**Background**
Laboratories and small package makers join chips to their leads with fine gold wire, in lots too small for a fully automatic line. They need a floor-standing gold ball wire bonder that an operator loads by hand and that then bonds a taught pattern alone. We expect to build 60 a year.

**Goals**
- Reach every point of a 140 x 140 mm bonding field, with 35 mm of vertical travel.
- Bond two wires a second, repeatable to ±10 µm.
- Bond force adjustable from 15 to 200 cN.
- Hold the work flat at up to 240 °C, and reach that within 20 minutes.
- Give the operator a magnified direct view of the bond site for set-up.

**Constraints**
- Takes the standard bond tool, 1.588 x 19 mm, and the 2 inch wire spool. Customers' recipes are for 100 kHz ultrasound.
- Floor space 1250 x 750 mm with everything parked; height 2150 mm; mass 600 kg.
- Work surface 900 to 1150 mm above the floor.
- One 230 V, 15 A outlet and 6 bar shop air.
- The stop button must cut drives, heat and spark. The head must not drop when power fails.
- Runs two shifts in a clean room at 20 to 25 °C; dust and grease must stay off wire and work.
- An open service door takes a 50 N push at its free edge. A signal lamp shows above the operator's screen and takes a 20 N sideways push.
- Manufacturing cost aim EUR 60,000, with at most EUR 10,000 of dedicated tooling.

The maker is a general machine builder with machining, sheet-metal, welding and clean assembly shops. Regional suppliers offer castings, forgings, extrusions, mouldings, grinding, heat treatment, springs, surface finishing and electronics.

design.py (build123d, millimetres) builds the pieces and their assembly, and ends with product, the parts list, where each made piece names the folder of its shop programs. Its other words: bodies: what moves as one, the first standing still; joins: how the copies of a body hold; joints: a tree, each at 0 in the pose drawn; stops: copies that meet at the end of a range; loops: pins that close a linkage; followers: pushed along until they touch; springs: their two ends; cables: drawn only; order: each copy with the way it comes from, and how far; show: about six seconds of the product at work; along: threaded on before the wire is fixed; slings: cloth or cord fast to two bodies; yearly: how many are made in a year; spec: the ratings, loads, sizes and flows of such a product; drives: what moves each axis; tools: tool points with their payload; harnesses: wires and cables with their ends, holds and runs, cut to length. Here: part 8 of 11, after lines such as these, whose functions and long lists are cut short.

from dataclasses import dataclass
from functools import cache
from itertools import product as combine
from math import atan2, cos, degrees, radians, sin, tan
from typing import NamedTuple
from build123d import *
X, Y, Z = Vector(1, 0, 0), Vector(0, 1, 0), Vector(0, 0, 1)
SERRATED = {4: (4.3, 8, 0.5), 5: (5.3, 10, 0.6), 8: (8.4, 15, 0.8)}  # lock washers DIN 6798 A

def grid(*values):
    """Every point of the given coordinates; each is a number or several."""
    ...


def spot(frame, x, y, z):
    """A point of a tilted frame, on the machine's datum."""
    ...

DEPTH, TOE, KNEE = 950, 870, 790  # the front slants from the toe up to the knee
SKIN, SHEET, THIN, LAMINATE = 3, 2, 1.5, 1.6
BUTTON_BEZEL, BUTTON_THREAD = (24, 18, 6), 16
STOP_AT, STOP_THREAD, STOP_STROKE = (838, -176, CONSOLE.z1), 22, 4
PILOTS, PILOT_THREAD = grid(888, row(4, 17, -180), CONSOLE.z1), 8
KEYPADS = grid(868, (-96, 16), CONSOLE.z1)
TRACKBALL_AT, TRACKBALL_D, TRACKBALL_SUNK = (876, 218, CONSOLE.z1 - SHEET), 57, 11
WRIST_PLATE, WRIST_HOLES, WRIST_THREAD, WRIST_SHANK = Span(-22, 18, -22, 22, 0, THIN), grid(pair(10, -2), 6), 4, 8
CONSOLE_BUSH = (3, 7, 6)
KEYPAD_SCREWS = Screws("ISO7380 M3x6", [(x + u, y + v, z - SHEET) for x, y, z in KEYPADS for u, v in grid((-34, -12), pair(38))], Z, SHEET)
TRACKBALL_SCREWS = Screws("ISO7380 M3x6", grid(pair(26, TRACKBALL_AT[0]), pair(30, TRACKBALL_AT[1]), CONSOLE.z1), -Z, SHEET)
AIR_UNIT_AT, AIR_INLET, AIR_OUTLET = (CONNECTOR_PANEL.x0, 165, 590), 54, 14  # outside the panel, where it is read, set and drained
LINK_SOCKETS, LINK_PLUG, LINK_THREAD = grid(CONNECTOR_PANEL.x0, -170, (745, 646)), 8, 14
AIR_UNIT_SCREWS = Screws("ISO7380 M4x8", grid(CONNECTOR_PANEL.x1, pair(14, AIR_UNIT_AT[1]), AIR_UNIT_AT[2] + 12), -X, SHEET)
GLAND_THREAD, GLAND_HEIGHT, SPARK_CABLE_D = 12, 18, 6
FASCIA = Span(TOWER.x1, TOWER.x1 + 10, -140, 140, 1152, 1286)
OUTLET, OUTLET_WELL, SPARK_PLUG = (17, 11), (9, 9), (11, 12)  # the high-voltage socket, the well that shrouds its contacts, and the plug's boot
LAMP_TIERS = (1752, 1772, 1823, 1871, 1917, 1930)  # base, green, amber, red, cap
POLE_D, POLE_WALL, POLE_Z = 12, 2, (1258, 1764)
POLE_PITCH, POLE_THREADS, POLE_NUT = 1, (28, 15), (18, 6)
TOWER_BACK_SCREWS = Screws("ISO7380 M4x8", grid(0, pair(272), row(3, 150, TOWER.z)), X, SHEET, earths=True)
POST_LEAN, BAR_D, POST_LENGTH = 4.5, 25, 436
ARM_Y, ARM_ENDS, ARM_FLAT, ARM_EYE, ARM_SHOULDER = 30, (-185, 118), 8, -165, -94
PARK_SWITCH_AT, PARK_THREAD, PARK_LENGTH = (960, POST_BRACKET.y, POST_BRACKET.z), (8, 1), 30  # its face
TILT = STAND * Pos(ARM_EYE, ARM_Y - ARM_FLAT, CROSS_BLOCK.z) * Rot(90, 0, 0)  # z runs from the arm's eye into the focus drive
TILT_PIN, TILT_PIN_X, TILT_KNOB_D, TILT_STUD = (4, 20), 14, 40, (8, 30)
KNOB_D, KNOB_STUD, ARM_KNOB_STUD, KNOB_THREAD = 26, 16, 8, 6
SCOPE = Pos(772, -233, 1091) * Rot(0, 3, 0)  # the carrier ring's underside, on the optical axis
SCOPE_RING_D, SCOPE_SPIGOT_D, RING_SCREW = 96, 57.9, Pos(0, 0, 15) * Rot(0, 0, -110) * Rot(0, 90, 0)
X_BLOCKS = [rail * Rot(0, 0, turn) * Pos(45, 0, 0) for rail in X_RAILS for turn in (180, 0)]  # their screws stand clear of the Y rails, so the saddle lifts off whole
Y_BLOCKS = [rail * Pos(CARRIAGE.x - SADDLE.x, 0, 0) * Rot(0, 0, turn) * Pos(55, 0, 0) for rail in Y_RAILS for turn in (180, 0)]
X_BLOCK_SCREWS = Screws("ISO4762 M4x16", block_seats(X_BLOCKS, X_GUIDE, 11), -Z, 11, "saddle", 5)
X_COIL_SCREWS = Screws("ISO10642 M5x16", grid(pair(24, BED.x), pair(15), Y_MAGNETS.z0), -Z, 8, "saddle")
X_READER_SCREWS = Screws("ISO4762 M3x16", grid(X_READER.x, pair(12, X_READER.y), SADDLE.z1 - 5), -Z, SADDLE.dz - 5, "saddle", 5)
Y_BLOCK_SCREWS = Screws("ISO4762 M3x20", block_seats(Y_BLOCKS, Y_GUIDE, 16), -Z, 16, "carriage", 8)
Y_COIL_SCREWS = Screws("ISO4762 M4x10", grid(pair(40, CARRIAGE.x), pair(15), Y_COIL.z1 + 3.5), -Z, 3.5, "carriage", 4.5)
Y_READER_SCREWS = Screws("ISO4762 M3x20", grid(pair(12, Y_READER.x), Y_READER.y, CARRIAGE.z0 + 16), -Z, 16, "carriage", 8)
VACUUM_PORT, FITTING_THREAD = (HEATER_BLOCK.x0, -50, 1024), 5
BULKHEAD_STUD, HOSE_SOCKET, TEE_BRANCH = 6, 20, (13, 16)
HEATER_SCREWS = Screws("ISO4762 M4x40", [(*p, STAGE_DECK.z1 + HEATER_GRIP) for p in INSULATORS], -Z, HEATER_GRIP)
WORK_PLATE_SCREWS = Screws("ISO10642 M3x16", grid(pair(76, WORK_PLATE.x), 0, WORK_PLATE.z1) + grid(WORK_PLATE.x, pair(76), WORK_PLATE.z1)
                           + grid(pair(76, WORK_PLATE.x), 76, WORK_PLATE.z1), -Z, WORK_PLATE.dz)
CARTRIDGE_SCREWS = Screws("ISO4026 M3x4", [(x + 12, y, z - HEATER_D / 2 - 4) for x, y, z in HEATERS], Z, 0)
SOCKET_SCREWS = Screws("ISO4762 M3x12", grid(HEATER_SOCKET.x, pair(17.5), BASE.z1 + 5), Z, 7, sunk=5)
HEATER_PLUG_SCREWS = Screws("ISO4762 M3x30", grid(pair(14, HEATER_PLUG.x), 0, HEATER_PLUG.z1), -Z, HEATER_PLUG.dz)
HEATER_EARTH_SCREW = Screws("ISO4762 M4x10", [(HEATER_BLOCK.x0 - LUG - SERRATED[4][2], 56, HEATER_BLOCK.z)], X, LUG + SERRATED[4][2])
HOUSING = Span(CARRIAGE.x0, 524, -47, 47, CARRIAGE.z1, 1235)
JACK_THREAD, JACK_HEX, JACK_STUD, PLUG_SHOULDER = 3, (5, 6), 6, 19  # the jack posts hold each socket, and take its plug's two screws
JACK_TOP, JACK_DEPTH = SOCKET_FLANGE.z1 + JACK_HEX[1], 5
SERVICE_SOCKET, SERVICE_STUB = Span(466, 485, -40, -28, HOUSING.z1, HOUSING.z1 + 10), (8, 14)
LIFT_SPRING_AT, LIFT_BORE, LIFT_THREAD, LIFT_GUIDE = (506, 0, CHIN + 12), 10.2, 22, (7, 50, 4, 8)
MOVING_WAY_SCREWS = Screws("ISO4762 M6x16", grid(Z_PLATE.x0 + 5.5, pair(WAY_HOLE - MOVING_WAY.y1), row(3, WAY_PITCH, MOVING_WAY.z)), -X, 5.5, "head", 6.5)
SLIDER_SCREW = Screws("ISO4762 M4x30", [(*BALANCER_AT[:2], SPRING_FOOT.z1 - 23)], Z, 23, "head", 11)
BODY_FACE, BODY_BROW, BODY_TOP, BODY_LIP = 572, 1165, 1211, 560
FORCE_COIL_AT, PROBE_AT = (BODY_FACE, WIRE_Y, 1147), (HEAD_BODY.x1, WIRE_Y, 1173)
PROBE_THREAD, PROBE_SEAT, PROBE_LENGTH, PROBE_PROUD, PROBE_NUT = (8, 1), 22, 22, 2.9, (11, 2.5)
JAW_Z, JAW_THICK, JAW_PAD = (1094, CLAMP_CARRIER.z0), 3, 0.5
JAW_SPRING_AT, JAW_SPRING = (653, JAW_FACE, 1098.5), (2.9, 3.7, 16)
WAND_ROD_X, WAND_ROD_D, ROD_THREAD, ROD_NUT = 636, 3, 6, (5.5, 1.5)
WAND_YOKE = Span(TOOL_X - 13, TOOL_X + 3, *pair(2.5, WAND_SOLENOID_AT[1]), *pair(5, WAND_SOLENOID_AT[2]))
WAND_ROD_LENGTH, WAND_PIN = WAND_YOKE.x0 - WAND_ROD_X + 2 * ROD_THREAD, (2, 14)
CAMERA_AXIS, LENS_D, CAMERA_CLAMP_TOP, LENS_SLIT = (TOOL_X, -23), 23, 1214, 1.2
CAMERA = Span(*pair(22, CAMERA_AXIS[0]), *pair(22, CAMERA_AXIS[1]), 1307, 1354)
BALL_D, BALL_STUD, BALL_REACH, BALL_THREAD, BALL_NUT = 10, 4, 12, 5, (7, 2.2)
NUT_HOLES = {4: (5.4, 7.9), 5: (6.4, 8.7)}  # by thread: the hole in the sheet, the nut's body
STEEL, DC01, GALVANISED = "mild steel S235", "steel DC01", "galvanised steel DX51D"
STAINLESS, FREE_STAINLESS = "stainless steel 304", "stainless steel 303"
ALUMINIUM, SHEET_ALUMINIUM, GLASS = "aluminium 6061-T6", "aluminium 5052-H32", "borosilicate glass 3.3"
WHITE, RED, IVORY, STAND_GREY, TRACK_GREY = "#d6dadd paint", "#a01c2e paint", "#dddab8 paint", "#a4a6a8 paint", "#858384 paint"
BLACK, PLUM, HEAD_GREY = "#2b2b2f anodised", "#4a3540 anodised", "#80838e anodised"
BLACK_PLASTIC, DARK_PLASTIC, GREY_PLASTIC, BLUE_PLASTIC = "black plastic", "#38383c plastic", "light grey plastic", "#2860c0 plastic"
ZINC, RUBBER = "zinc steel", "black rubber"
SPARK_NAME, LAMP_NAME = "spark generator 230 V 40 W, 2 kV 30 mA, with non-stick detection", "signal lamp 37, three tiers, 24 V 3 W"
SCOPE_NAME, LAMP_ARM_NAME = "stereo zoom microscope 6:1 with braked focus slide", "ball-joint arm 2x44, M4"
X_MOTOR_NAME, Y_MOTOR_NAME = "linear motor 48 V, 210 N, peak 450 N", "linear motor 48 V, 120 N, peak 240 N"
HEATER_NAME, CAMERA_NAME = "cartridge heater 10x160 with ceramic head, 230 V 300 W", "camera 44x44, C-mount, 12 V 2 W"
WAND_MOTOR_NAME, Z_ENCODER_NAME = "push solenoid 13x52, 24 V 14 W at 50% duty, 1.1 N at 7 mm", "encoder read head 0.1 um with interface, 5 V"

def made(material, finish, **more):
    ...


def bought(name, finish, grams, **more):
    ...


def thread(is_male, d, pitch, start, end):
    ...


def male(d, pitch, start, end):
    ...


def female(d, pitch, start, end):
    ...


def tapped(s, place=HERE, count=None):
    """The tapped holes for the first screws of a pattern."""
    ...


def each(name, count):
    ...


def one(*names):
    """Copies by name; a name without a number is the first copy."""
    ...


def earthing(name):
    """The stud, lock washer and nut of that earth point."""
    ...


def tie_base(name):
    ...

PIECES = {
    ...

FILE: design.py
    "Air unit": bought("filter regulator G1/8 with gauge, 0.5 to 8 bar, inlet for hose 6", "aluminium", 310, threads=tapped(AIR_UNIT_SCREWS, Pos(AIR_UNIT_AT))),
    "Grommet": bought("cable grommet 14x10, groove 2", RUBBER, 0.9, material="rubber"),
    "Split grommet": bought("split cable grommet 28x10, groove 2", RUBBER, 4.5, material="rubber"),
    "Lid grommet": bought("cable grommet 14x10, groove 3", RUBBER, 1, material="rubber"),
    "Cord grip": bought("strain relief cord grip for cord 7, hole 14", BLACK_PLASTIC, 1.5, material="PA6"),
    "Mains plug": bought("moulded mains plug 250 V 15 A", BLACK_PLASTIC, 16),
    "Plug blade": bought("moulded mains plug 250 V 15 A", "steel", 1.2),
    "Plug pin": bought("moulded mains plug 250 V 15 A", "steel", 2),
    "Link socket": bought("panel connector with plug, 4 poles, 24 V", BLACK_PLASTIC, 6, threads=[male(LINK_THREAD, 1, 0, -14)]),
    "Link nut": bought("panel nut M14x1", ZINC, 2, threads=[female(LINK_THREAD, 1, 0, 3)]),
    "Cable gland": bought("cable gland M12x1.5", BLACK_PLASTIC, 3, threads=[male(GLAND_THREAD, 1.5, 0, -8)]),
    "Gland nut": bought("gland nut M12x1.5", "brass", 2.5, threads=[female(GLAND_THREAD, 1.5, 0, 4)]),
    # Console
    "Console hood": made(DC01, WHITE),
    "Console end": made(DC01, WHITE),
    "Console bar": made(STEEL, WHITE),
    "Console bush": bought("weld bush M3x6", "steel", 1.5, material=STEEL, threads=[female(3, 0.5, 0, CONSOLE_BUSH[2])]),
    "Console board": made("FR4", "#2f7a3c plastic"),
    "Key switch": bought("key switch 18x24, 24 V", BLACK_PLASTIC, 14, threads=[male(BUTTON_THREAD, 1, 0, -14)]),
    "Key barrel": bought("key switch 18x24, 24 V", "chrome", 4),
    "Off button": bought("push button 18x24 red, 24 V", BLACK_PLASTIC, 10, threads=[male(BUTTON_THREAD, 1, 0, -14)]),
    "Off cap": bought("push button 18x24 red, 24 V", "#a8323c plastic", 1),
    "On button": bought("push button 18x24 green, 24 V", BLACK_PLASTIC, 10, threads=[male(BUTTON_THREAD, 1, 0, -14)]),
    "On cap": bought("push button 18x24 green, 24 V", "#3c5a54 plastic", 1),
    "Button nut": bought("panel nut M16x1", ZINC, 3, threads=[female(BUTTON_THREAD, 1, 0, 4)]),
    "Stop switch": bought("emergency stop switch 22 mm, latching, 24 V", GREY_PLASTIC, 45, threads=[male(STOP_THREAD, 1.5, 0, -16)]),
    "Stop legend": bought("legend disc 60", "#d8c840 plastic", 3),
    "Switch nut": bought("panel nut M22x1.5", ZINC, 6, threads=[female(STOP_THREAD, 1.5, 0, 5)]),
    "Pilot lamp": bought("pilot lamp amber 24 V", BLACK_PLASTIC, 4, threads=[male(PILOT_THREAD, 0.75, 0, -20)]),
    "Pilot lens": bought("pilot lamp amber 24 V", "#d09a28 plastic", 1),
    "Panel nut M8": bought("panel nut M8x0.75", ZINC, 0.6, threads=[female(PILOT_THREAD, 0.75, 0, 2)]),
    "Keypad frame": bought("keypad, 20 keys", "#d4d8da plastic", 60, threads=tapped(KEYPAD_SCREWS, Pos(KEYPADS[0]), 4)),
    "Keypad keys": bought("keypad, 20 keys", "#b0b2b4 plastic", 22),
    "Keypad bezel": bought("keypad, 20 keys", DARK_PLASTIC, 4),
    "Wrist plate": made(STAINLESS, "stainless steel"),
    "Wrist stud": bought("press stud 10 for a wrist strap, M4x8", "chrome", 3, threads=[male(WRIST_THREAD, 0.7, 0, -WRIST_SHANK)]),
    "Wrist nut": bought("serrated nut M4", ZINC, 0.9, threads=[female(WRIST_THREAD, 0.7, 0, 3.2)]),
    "Trackball case": bought("trackball 57 mm, USB", BLACK_PLASTIC, 110, threads=tapped(TRACKBALL_SCREWS, Pos(TRACKBALL_AT))),
    "Trackball": bought("trackball 57 mm, USB", DARK_PLASTIC, 160),
    "Stop mushroom": bought("emergency stop switch 22 mm, latching, 24 V", "#b02c38 plastic", 12),
    # Tower
    "Tower shell": made(DC01, WHITE),
    "Tower liner": made(DC01, WHITE),
    "Tower lid": made(DC01, WHITE),
    "Tower foot": made(STEEL, WHITE),
    "Tower back": made(DC01, WHITE),
    "Fascia": made(DC01, RED),
    "Fascia stud": bought("weld bush M4x8.5", "steel", 2, material=STEEL, threads=[female(4, 0.7, 0, FASCIA.dx - THIN)]),
    "Shelf": made(ALUMINIUM, WHITE),
    "Monitor plinth": made(ALUMINIUM, WHITE),
    "Monitor": bought("monitor 22 inch 230 V 25 W", BLACK_PLASTIC, 3600),
    "Monitor screen": bought("monitor 22 inch 230 V 25 W", "#8e8c8c plastic", 400),
    "Spark unit": bought(SPARK_NAME, "#2a5c8e paint", 1700),
    "Spark panel": bought(SPARK_NAME, "#c4d0d2 paint", 90),
    "Spark knob": bought(SPARK_NAME, BLACK_PLASTIC, 10),
    "Spark socket": bought(SPARK_NAME, "chrome", 12),
    "Spark outlet": bought(SPARK_NAME, "white plastic", 4, threads=[female(OUTLET_WELL[0], 0.75, OUTLET[1], OUTLET[1] - OUTLET_WELL[1])]),
    "Spark lead plug": bought("shrouded high-voltage plug, 2 poles, 5 kV, screw lock", "#b02c38 plastic", 3, threads=[male(OUTLET_WELL[0], 0.75, 0, 1 - OUTLET_WELL[1])]),
    "Spark inlet": bought(SPARK_NAME, BLACK_PLASTIC, 30),
    "Lamp bracket": made(STAINLESS, "stainless steel"),
    "Lamp pole": made(STAINLESS, "stainless steel", threads=[male(POLE_D, POLE_PITCH, 0, POLE_THREADS[0]),
                                                             male(POLE_D, POLE_PITCH, POLE_Z[1] - POLE_Z[0] - POLE_THREADS[1], POLE_Z[1] - POLE_Z[0])]),
    "Pole nut": bought("thin nut ISO 8675 M12x1", "stainless steel", 8, threads=[female(POLE_D, POLE_PITCH, 0, POLE_NUT[1])]),
    "Lamp base": bought(LAMP_NAME, BLACK_PLASTIC, 25, threads=[female(POLE_D, 1, 0, POLE_Z[1] - LAMP_TIERS[0])]),
    "Green tier": bought(LAMP_NAME, "#0e5a2c plastic", 35),
    "Amber tier": bought(LAMP_NAME, "#c87410 plastic", 35),
    "Red tier": bought(LAMP_NAME, "#c01830 plastic", 35),
    "Lamp cap": bought(LAMP_NAME, DARK_PLASTIC, 8),
    # Microscope
    "Post bracket": made(ALUMINIUM, WHITE, threads=[thread(False, *PARK_THREAD, (DEPTH, *PARK_SWITCH_AT[1:]), PARK_SWITCH_AT)]),
    "Post washer": bought("PTFE thrust washer 13x24x1", "white plastic", 0.7, material="PTFE"),
    "Park switch": bought("inductive proximity sensor M8x1x30, range 2, 24 V", "stainless steel", 12, threads=[male(*PARK_THREAD, 0, PARK_LENGTH)]),
    "Scope post": made(FREE_STAINLESS, "stainless steel", threads=[female(8, 1.25, POST_LENGTH, POST_LENGTH - 14)]),
    "Swing pin": {"bought": "ISO2338 5x28"},
    "Bar cap": made(ALUMINIUM, "aluminium", threads=[male(8, 1.25, -2.5, -11)]),
    "Post collar": made(ALUMINIUM, STAND_GREY),
    "Clamp knob": bought("knurled knob 26, stud M6x16", BLACK_PLASTIC, 14, threads=[male(6, 1, 0, KNOB_STUD)]),
    "Arm knob": bought("knurled knob 26, stud M6x8", BLACK_PLASTIC, 12, threads=[male(6, 1, 0, ARM_KNOB_STUD)]),
    "Cross block": made(ALUMINIUM, STAND_GREY),
    "Post bumper": bought("rubber washer 25x40x5", RUBBER, 5, material="rubber"),
    "Long arm bush": bought("PTFE-lined plain bush 25x28x40", "grey plastic", 37, material="PTFE"),
    "Short arm bush": bought("PTFE-lined plain bush 25x28x12", "grey plastic", 11, material="PTFE"),
    "Arm key": made("bronze CuSn12", "bronze"),
    "Tilt pin": {"bought": "ISO2338 4x20"},
    "Tilt knob": bought("star knob DIN 6336 40, stud M8x30", BLACK_PLASTIC, 32, threads=[male(TILT_STUD[0], 1.25, 0, -TILT_STUD[1])]),
    "Scope arm": made(FREE_STAINLESS, "stainless steel", threads=[thread(False, 8, 1.25, (ARM_ENDS[1], 0, 0), (ARM_ENDS[1] - 14, 0, 0))]),
    "Focus drive": bought(SCOPE_NAME, IVORY, 650, threads=[thread(False, TILT_STUD[0], 1.25, *[spot(SCOPE.inverse() * TILT, 0, 0, z) for z in (0, 17)])]),
    "Focus carrier": bought(SCOPE_NAME, "#a8ab9c paint", 300, threads=[thread(False, KNOB_THREAD, 1, *[spot(RING_SCREW, 0, 0, d / 2) for d in (SCOPE_RING_D, SCOPE_SPIGOT_D)])]),
    "Zoom body": bought(SCOPE_NAME, IVORY, 950),
    "Objective": bought(SCOPE_NAME, BLACK_PLASTIC, 90),
    "Binocular body": bought(SCOPE_NAME, IVORY, 520),
    "Eye tube": bought(SCOPE_NAME, "#d2d4cc paint", 50),
    "Eyepiece": bought(SCOPE_NAME, BLACK_PLASTIC, 80),
    "Eye lens": bought(SCOPE_NAME, "clear", 1.5),
    "Tube collar": bought(SCOPE_NAME, BLACK_PLASTIC, 1),
    "Carrier screw": bought(SCOPE_NAME, BLACK_PLASTIC, 6, threads=[male(KNOB_THREAD, 1, SCOPE_SPIGOT_D / 2, SCOPE_RING_D / 2 + 2)]),
    # XY table
    "X bed": made("cast iron GJL-300", "blackened steel"),
    "X rail": bought("linear guide size 15, rail 460, two blocks", "steel", 575),
    "X magnets": bought(X_MOTOR_NAME, "steel", 2100),
    "X scale": bought("linear encoder 300, 0.1 um, 5 V, with limit marks", "brass", 10),
    "Stop block": made(ALUMINIUM, BLACK),
    "Buffer": bought("rubber buffer 15x30, stud M4", RUBBER, 9, threads=[male(4, 0.7, 0, -10)]),
    "X cover": made(SHEET_ALUMINIUM, BLACK),
    "Clamp hanger": made(GALVANISED, ZINC),
    "X bellows": bought("pleated way cover bellows 398x47, 60 to 340 long", "#4a4d50 plastic", 160, material="polyester cloth"),
    "Scale cover": made(SHEET_ALUMINIUM, "#444346 anodised"),
    "X block": bought("linear guide size 15, rail 460, two blocks", "steel", 150, threads=tapped(X_BLOCK_SCREWS, X_BLOCKS[0], 4)),
    "X coil": bought(X_MOTOR_NAME, BLACK_PLASTIC, 1500, threads=tapped(X_COIL_SCREWS)),
    "X reader": bought("linear encoder 300, 0.1 um, 5 V, with limit marks", "steel", 25, threads=tapped(X_READER_SCREWS)),
    "Saddle": made(STEEL, "blackened steel"),
    "End block": made(ALUMINIUM, BLACK),
    "Y rail": bought("miniature linear guide size 15, rail 350, two blocks", "steel", 370),
    "Y magnets": bought(Y_MOTOR_NAME, "steel", 850),
    "Y scale": bought("linear encoder 200, 0.1 um, 5 V, with limit marks", "brass", 7),
    "Left Y cover": made(SHEET_ALUMINIUM, BLACK),
    "Right Y cover": made(SHEET_ALUMINIUM, BLACK),
    "Rear bellows": bought("pleated way cover bellows 120x18, 25 to 200 long", BLACK_PLASTIC, 25, material="polyester cloth"),
    "Front bellows": bought("pleated way cover bellows 120x18, 25 to 190 long", BLACK_PLASTIC, 25, material="polyester cloth"),
    "Bundle clamp": made("acetal (POM)", BLACK_PLASTIC),
    "Y block": bought("miniature linear guide size 15, rail 350, two blocks", "steel", 60, threads=tapped(Y_BLOCK_SCREWS, Y_BLOCKS[0], 4)),
    "Y coil": bought(Y_MOTOR_NAME, BLACK_PLASTIC, 900, threads=tapped(Y_COIL_SCREWS)),
    "Y reader": bought("linear encoder 200, 0.1 um, 5 V, with limit marks", "steel", 18, threads=tapped(Y_READER_SCREWS)),
    "Carriage": made(ALUMINIUM, BLACK),
    # Work holder
    "Rear track plate": made(ALUMINIUM, "aluminium"),
    "Front track plate": made(ALUMINIUM, "aluminium"),
    "Left hood end": made(ALUMINIUM, TRACK_GREY),
    "Right hood end": made(ALUMINIUM, TRACK_GREY),
    "Left track hood": made(DC01, TRACK_GREY),
    "Right track hood": made(DC01, TRACK_GREY),
    "Stage pillar": made(FREE_STAINLESS, "stainless steel"),
    "Stage deck": made(ALUMINIUM, "aluminium"),
    "Stage skirt": made(SHEET_ALUMINIUM, BLACK),
    "Insulator": bought("ceramic spacer 14x4.5x20", "white paint", 7, material="ceramic steatite"),
    "Heater block": made(ALUMINIUM, "#4c4a48 anodised"),
    "Work plate": made(ALUMINIUM, "aluminium"),
    "Work pin": {"bought": "ISO2338 3x10"},
    "Plate tape": bought("polyimide tape 25x154 with high-temperature silicone adhesive", "#96841c plastic", 0.4),
    "Cartridge heater": bought(HEATER_NAME, "stainless steel", 62),
    "Cartridge head": bought(HEATER_NAME, "white paint", 1.3, material="ceramic steatite"),
    "Thin cartridge heater": bought("cartridge heater 6.5x155, 230 V 300 W", "bronze", 26),
    "Thermocouple": bought("thermocouple type K, spring-loaded probe 3x30, M6", "stainless steel", 8, threads=[male(6, 1, 0, -8)]),
    "Heat cutout": bought("thermal cut-out 300 C, 230 V 10 A", "white paint", 9, threads=[male(4, 0.7, 0, -6)]),
    "Rod holder": made(ALUMINIUM, "aluminium"),
    "Nut M3": {"bought": "ISO4032 M3"},
    "Heater socket": bought("bulkhead connector, 8 poles, 250 V 10 A", BLACK_PLASTIC, 40, threads=tapped(SOCKET_SCREWS) + tapped(HEATER_PLUG_SCREWS)),
    "Heater plug": bought("hooded plug with gland, 8 crimp contacts, 250 V 10 A", BLACK_PLASTIC, 40),
    "Throttle body": bought("throttle valve M5, push-in 6", "brass", 6, threads=[male(5, 0.8, 0, -5)]),
    "Throttle head": bought("throttle valve M5, push-in 6", BLUE_PLASTIC, 3),
    "Blanking plug": bought("throttle valve M5, push-in 6", BLUE_PLASTIC, 1),  # a plug of its own, pushed into the spare throttle
    "Hood elbow": bought("push-in elbow M5, hose 6", BLUE_PLASTIC, 5, threads=[male(5, 0.8, 0, -BULKHEAD_STUD)]),
    "Vacuum filter": bought("vacuum filter M5 with needle valve", "aluminium", 18, threads=[male(5, 0.8, 0, -BULKHEAD_STUD)]),

    "Hose socket": bought("push-in fitting, female M5, hose 6", "brass", 8, threads=[female(5, 0.8, 0, 6)]),
    "Hose tee": bought("push-in run tee, female M5, hose 6", "brass", 11, threads=[female(5, 0.8, 0, 6)]),
    "Hose fitting": bought("push-in fitting M5, hose 6", "brass", 6, threads=[male(5, 0.8, 0, -4)]),
    "Heater sleeve": bought("spacer sleeve 6x4.3x12, stainless steel", "stainless steel", 1.3),
    "Slide washer": bought("support washer DIN 988 S6x12, stainless steel", "stainless steel", 0.8),
    "Sleeve washer": {"bought": "ISO7089 M4", "finish": "stainless steel"},
    "Disc spring": bought("stack of 4 disc spring washers DIN 2093 B12.5, heat-resistant stainless steel", "stainless steel", 1.5),
    "Dowel": {"bought": "ISO2338 6x20"},
    "Metal elbow": bought("metal elbow fitting M5, hose 6", "brass", 9, threads=[male(5, 0.8, 0, -4)]),
    # Head housing and Z axis
    "Housing frame": made(ALUMINIUM, BLACK),
    "Left housing side": made(SHEET_ALUMINIUM, BLACK),
    "Right housing side": made(SHEET_ALUMINIUM, BLACK),
    "Cable bracket": made(SHEET_ALUMINIUM, "aluminium"),
    "Head socket": bought("D-sub 15 socket, solder cups", "steel", 12),
    "Jack post": bought("D-sub jack post M3, hexagon 5x6", "steel", 1.1,
                        threads=[male(JACK_THREAD, 0.5, 0, -JACK_STUD), female(JACK_THREAD, 0.5, JACK_HEX[1], JACK_HEX[1] - JACK_DEPTH)]),
    "Head plug": bought("D-sub 15 plug with hood", BLACK_PLASTIC, 25),
    "Service socket": bought("panel socket, 2 poles", BLACK_PLASTIC, 3,
                             threads=[thread(True, SERVICE_STUB[0], 0.75, *grid(SERVICE_SOCKET.x, SERVICE_SOCKET.y, (HOUSING.z1, HOUSING.z1 - SERVICE_STUB[1])))]),
    "Head dowel": {"bought": "ISO2338 3x16"},
    "Stop pad": bought("self-adhesive buffer pad 10x3", RUBBER, 0.3, material="rubber"),
    "Fixed way": bought("crossed-roller slide size 6x150", "blackened steel", 210),
    "Z motor case": made(STEEL, "steel"),
    "Z motor core": made(STEEL, "steel"),
    "Z magnet": {"bought": "MAGNET 55x20"},
    "Z pole plate": made(STEEL, "steel"),
    "Reader block": made(ALUMINIUM, BLACK),
    "Tie mount": bought("screw-on cable tie mount M3", "white plastic", 0.3),
    "Z reader": bought(Z_ENCODER_NAME, "steel", 45),
    "Reader plug": bought(Z_ENCODER_NAME, DARK_PLASTIC, 12),
    "Balancer stator": bought("magnetic counterbalance slide 22 N, stroke 50", "#5c6268 paint", 150),
    "Moving way": bought("crossed-roller slide size 6x150", "blackened steel", 230, threads=tapped(MOVING_WAY_SCREWS, count=3)),
    "Z motor coil": made("copper winding", "copper"),
    "Z coil cap": made(ALUMINIUM, BLACK),
    "Drive arm": made(ALUMINIUM, BLACK),
    "Lift spring": made("spring steel", "steel"),
    "Lift spring guide": bought("round pillar 7x50 with stud M4x8", "stainless steel", 15, threads=[male(LIFT_GUIDE[2], 0.7, 0, LIFT_GUIDE[3])]),
    "Z plate": made(ALUMINIUM, PLUM),
    "Cooling nozzle": made(STAINLESS, "stainless steel"),
    "Cage stop": made(ALUMINIUM, "aluminium"),
    "Head throttle": bought("throttle elbow M5, hose 6", "steel", 11, threads=[male(FITTING_THREAD, 0.8, 0, -4)]),
    "Scale carrier": made(ALUMINIUM, BLACK),
    "Z scale": bought("self-adhesive scale tape 80", "brass", 2),
    "Balancer slider": bought("magnetic counterbalance slide 22 N, stroke 50", "steel", 75, threads=tapped(SLIDER_SCREW)),
    "Spring foot": made(ALUMINIUM, HEAD_GREY),
    # Bond head
    "Head body": made(ALUMINIUM, HEAD_GREY, threads=[thread(False, *PROBE_THREAD, PROBE_AT, Vector(PROBE_AT) - X * PROBE_SEAT)]),
    "Long elbow": bought("long metal elbow fitting M5, hose 6", "steel", 10, threads=[male(5, 0.8, 0, -4)]),
    "Left arm": made(ALUMINIUM, HEAD_GREY),
    "Right arm": made(ALUMINIUM, HEAD_GREY),
    "Bridge ledge": made(ALUMINIUM, HEAD_GREY),
    "Ledge pin": {"bought": "ISO2338 2.5x16"},
    "Camera bridge": made(ALUMINIUM, HEAD_GREY),
    "Bridge washer": bought("small washer ISO 7092 M4", ZINC, 0.14),
    "Pivot fork": made(ALUMINIUM, HEAD_GREY),
    "Flexure sleeve": bought("flexure pivot bearing 6x12", "stainless steel", 0.7),
    "Force cup": made(STEEL, "steel"),
    "Force magnet": {"bought": "MAGNET 18x10"},
    "Pole plate": made(STEEL, "steel"),
    "Touchdown probe": bought("inductive distance probe M8x1x22, 0 to 3 mm as 0 to 10 V, resolution 1 um, 24 V", "brass", 7, threads=[male(*PROBE_THREAD, 0, PROBE_LENGTH)]),
    "Probe nut": bought("thin lock nut M8x1", "brass", 1.2, threads=[female(*PROBE_THREAD, 0, PROBE_NUT[1])]),
    "Stop washer": bought("spring washer DIN 127 B3", ZINC, 0.1),
    "Clamp bracket": made(ALUMINIUM, HEAD_GREY),
    "Setting block": made(ALUMINIUM, HEAD_GREY),
    "Earth post": bought("spacer 6x3.2x14", "steel", 2),
    "Clamp carrier": made("PEEK", "#b5a888 plastic"),
    "Fixed jaw": made(FREE_STAINLESS, "stainless steel", threads=[thread(False, 2, 0.4, *[Vector(JAW_SPRING_AT) - Y * (k * JAW_THICK + 2 * JAW_PAD) for k in (1, 2)])]),
    "Jaw pad": bought("cermet jaw pad 4x0.5", "steel", 0.04),
    "Jaw pin": made("phosphor bronze", "bronze"),
    "Jaw spring": made("spring steel", "steel"),
    "Nut M2": {"bought": "ISO4032 M2"},
    "Solenoid mount": made(ALUMINIUM, HEAD_GREY),
    "Solenoid lid": made(STAINLESS, "stainless steel"),
    "Clamp solenoid": bought("push solenoid 16x18, 24 V 2 W, 3 N", "brass", 24),
    "Wand bush": bought("sintered bronze bush 4x7x8", "bronze", 1.5),
    "Wand thrust plate": made(STAINLESS, "stainless steel"),
    "Wand solenoid": bought(WAND_MOTOR_NAME, "steel", 36, threads=[male(3, 0.5, 0, -5)]),
    "Spool post": made(ALUMINIUM, HEAD_GREY),
    "Spool base": made(ALUMINIUM, BLACK),
    "Spool ring": {"bought": "ORING 45x2"},
    "Hood ring": {"bought": "ORING 65x2"},
    "Wire terminal": bought("insulated terminal post M3", "steel", 4, threads=[male(3, 0.5, 0, -5)]),
    "Wire spool": bought("2 inch spool with gold wire 25 um", "brass", 14),
    "Feed tube": made(GLASS, "clear"),
    "Guide tube": made(GLASS, "clear"),
    "Tensioner": made(ALUMINIUM, BLACK),
    "Tension throttle": bought("brass throttle elbow M5, hose 6", "brass", 11, threads=[male(FITTING_THREAD, 0.8, 0, -4)]),  # sets the drag within sight of the wire
    "Tensioner arm": made(ALUMINIUM, HEAD_GREY),
    "Tensioner bush": bought("ceramic wire guide bush 6x4x6", "white paint", 0.35, material="ceramic Al2O3"),
    "Lens tube": bought("zoom lens 23, C-mount, with coaxial LED", BLACK, 110, threads=[thread(True, 25.4, 0.794, (*CAMERA_AXIS, CAMERA.z0), (*CAMERA_AXIS, CAMERA.z0 + 4))]),
    "Camera screw": bought(CAMERA_NAME, "steel", 0.2),
    "Camera": bought(CAMERA_NAME, BLACK, 110, threads=[thread(False, 25.4, 0.794, (*CAMERA_AXIS, CAMERA.z0), (*CAMERA_AXIS, CAMERA.z0 + 6))]),
    "Ball stud": bought(LAMP_ARM_NAME, "steel", 6, threads=[male(BALL_STUD, 0.7, BALL_REACH, BALL_REACH + BALL_THREAD)]),
    "Ball nut": {"bought": "ISO4035 M4"},
    "Double ball": bought(LAMP_ARM_NAME, "steel", 9),
    "Lamp link": bought(LAMP_ARM_NAME, "#3c4048 paint", 18),
    "Spot holder": made(ALUMINIUM, BLACK),
    "Light ferrule": bought("focusing end for a light guide, 13 mm", BLACK, 12),
    "Thumb screw": bought("thumb screw M3x7", BLACK_PLASTIC, 2, threads=[male(3, 0.5, 0, 7)]),
    "Board plate": made(ALUMINIUM, PLUM),
    "Board spacer": bought("spacer 6x3.2x3", "white plastic", 0.1),
    "Head board": made("FR4", "#2f7a3c plastic"),
    "Hex standoff": bought("hexagon standoff M3x18", "steel", 3, threads=[male(3, 0.5, 0, -7.5)]),
    "Spool hood": made("aluminium 1050-H14", "#34333a anodised"),
    "Hood window": bought("polyimide tape 19x67", "#6e5410 plastic", 0.3),
    "Rocker": made("aluminium 7075-T6", HEAD_GREY),
    "Flexure core": bought("flexure pivot bearing 6x12", "stainless steel", 1.2),
    "Coil former": made(ALUMINIUM, BLACK),
    "Force coil": made("copper winding", "copper"),
    "Stack sleeve": made("PTFE", "white plastic"),
    "Horn": made("titanium grade 5", "titanium"),
    "Horn clamp": made("aluminium 7075-T6", HEAD_GREY),
    "Probe target": made(DC01, ZINC),
    "Piezo ring": bought("piezo ring 11x5x2.5", "#c8bc98 paint", 1.4),
    "Stack electrode": made("copper", "copper"),
    "Back mass": made(FREE_STAINLESS, "stainless steel"),
    "Capillary": bought("capillary 1.588x19 for 25 um wire", "white paint", 0.1, material="ceramic Al2O3"),
    "Moving jaw": made(FREE_STAINLESS, "stainless steel"),
    "Jaw insulator": bought("ceramic disc 5x0.5", "white paint", 0.04, material="ceramic Al2O3"),
    "Clamp plunger": bought("push solenoid 16x18, 24 V 2 W, 3 N", "steel", 4),
    "Wand plunger": bought(WAND_MOTOR_NAME, "steel", 9, threads=[female(3, 0.5, WAND_ROD_X - BODY_FACE, WAND_ROD_X - BODY_FACE - 7)]),
    "Wand rod": made(STAINLESS, "stainless steel", threads=[male(WAND_ROD_D, 0.5, z, z + ROD_THREAD + 2) for z in (0, WAND_ROD_LENGTH - ROD_THREAD - 2)]),
    "Rod nut": {"bought": "ISO4035 M3"},
    "Wand yoke": made("phosphor bronze", "bronze", threads=[thread(False, WAND_ROD_D, 0.5, *grid((WAND_YOKE.x0, WAND_YOKE.x0 + ROD_THREAD + 1), WAND_YOKE.y, WAND_YOKE.z))]),
    "Wand hub": made(FREE_STAINLESS, "stainless steel"),
    "Wand clip": {"bought": "DIN6799 3.2"},
    "Wand lever": made("PEEK", "#dcc08c plastic"),
    "Wand pin": bought("grooved pin with neck DIN 1469 2x14", "stainless steel", 0.33),
    "Wand spring post": bought("grooved pin with neck DIN 1469 2x26", "stainless steel", 0.63),
    "Wand spring": made("spring steel", "steel"),
    "Wand magnet": {"bought": "MAGNET 2x1"},
    "Wand sensor": bought("Hall sensor 12x6x4 with leads, 24 V", GREY_PLASTIC, 0.6),
    "Wand terminal": made(FREE_STAINLESS, "stainless steel"),
    "Wand electrode": made("tungsten", "steel"),
    **{f"Clinch nut M{d}": {"bought": f"CLINCH M{d}"} for d in NUT_HOLES},
    **{f"Contact washer M{d}": bought(f"serrated lock washer DIN 6798 A{SERRATED[d][0]}", ZINC, grams) for d, grams in zip(SERRATED, (0.15, 0.25, 0.75))},
}
BODIES = {
    "frame": one("Base plate"),
    "door": one("Front door", "Lock body", "Lock nut", "Stay boss", "Shoulder screw-3", *earthing("door")),
    "door stay": one("Door stay"),
    "lock cam": one("Lock barrel", "Lock cam"),
    "carriage": one("Cable gland-2", *each("Y block", 4), "Y coil", "Y reader", "Carriage", "Housing frame", "Left housing side", "Right housing side", "Cable bracket",
        *each("Head socket", 2), *each("Jack post", 4), *each("Head plug", 2), "Service socket", *each("Stop pad", 2), *each("Fixed way", 2), "Z motor case", "Z motor core", "Z magnet", "Z pole plate",
        "Reader block", "Lift spring", "Panel nut M8-5", *each("Dowel", 6)[4:], *each("Tie mount", 2), "Tie mount-4", "Z reader", "Reader plug", "Balancer stator", tie_base("housing 1"), tie_base("housing 2")),
    "stop button": one("Stop mushroom"),
    "scope arm": one("Bar cap-2", "Scope arm", "Tilt pin"),
    "focus drive": one("Focus drive", "Tilt knob"),
    "focus carrier": one("Focus carrier", "Carrier screw"),
    "cross block": one("Scope post", *each("Swing pin", 2), "Bar cap-1", "Post collar", "Clamp knob-1", "Arm knob", "Cross block", *each("Post bumper", 2),
        "Long arm bush", "Short arm bush", "Arm key"),
    "microscope": one("Zoom body", "Objective", "Binocular body",
        *[copy for name in ("Eye tube", "Tube collar", "Eyepiece", "Eye lens") for copy in each(name, 2)]),
    "saddle": one("Stop block-3", "Stop block-4", *each("Buffer", 8)[4:], *each("X bellows", 2), *each("X block", 4), "X coil", "X reader", "Saddle", *each("End block", 2),
        *each("Y rail", 2), "Y magnets", "Y scale", "Left Y cover", "Right Y cover", "Rear bellows", "Front bellows", "Bundle clamp-1", "Bundle clamp-2"),
    "scale cover": one("Scale cover"),
    "head": one("Head throttle", "Tension throttle", "Tie mount-3", *each("Moving way", 2), "Z motor coil", "Z coil cap", "Tie mount-5",
                "Drive arm", "Z plate", "Scale carrier", "Z scale", "Balancer slider", "Lift spring guide", "Wand spring", "Wand spring post", "Wand sensor",
        "Spring foot", "Head body", "Long elbow", "Left arm", "Right arm", "Camera bridge", "Pivot fork", *each("Flexure sleeve", 2), "Force cup", "Force magnet", "Pole plate",
        "Touchdown probe", "Probe nut", "Clamp bracket", "Earth post", "Clamp carrier", "Fixed jaw", "Jaw pad-1", "Jaw pin", "Jaw spring", "Nut M2",
        "Solenoid mount", "Solenoid lid", "Clamp solenoid", "Wand bush", "Wand solenoid", "Spool post", "Spool base", "Wire terminal", "Wire spool", "Feed tube",
        "Guide tube", "Tensioner", "Tensioner arm", "Lens tube", "Camera", *each("Ball stud", 2), "Double ball", *each("Lamp link", 2), "Spot holder",
        "Light ferrule", "Thumb screw", "Board plate", *each("Board spacer", 4), "Head board", *each("Hex standoff", 2),
        *each("Head dowel", 6), "Bridge ledge", *each("Ledge pin", 2), "Spool ring", "Setting block", "Cage stop", "Tensioner bush", "Ball nut", *each("Camera screw", 2),
        *each("Bridge washer", 4), "Wand thrust plate", "Cooling nozzle", "Stop washer", "Nut M3-3", "Hood ring"),
    "jaw": one("Jaw pad-2", "Moving jaw", "Jaw insulator"),
    "spool hood": one("Spool hood", "Hood window"),
    "rocker": one("Rocker", *each("Flexure core", 2), "Coil former", "Force coil", "Probe target", "Horn", "Horn clamp", "Stack sleeve",
        *each("Piezo ring", 4), *each("Stack electrode", 4), "Back mass", "Capillary"),
    "clamp plunger": one("Clamp plunger"),
    "wand plunger": one("Wand plunger", "Wand rod", *each("Rod nut", 2), "Wand yoke", "Wand magnet"),
    "wand": one("Wand hub", "Wand clip", "Wand lever", "Wand pin", "Wand terminal", "Nut M2-2", "Wand electrode"),
}
SWITCHGEAR = ("Breakers", "Contactor", "Safety relay", "Heat controller", "Heat relay", "Mains filter")
SUPPLIES = ("Drive supply", "Logic supply", *each("End stop", 3))
TOWER_BUSHES = [*each("Grommet", 5)[1:], "Split grommet"]
HEATER_WASHERS = each("Contact washer M4", len(TOWER_BACK_SCREWS.washers) + 2)[-2:]
HOT_SCREWS = [s.kind for s in (HEATER_SCREWS, WORK_PLATE_SCREWS, CARTRIDGE_SCREWS, HEATER_EARTH_SCREW)]
for name, entry in PIECES.items():
    if "bought" not in entry:
        entry["folder"] = name.lower().replace(" ", "_")
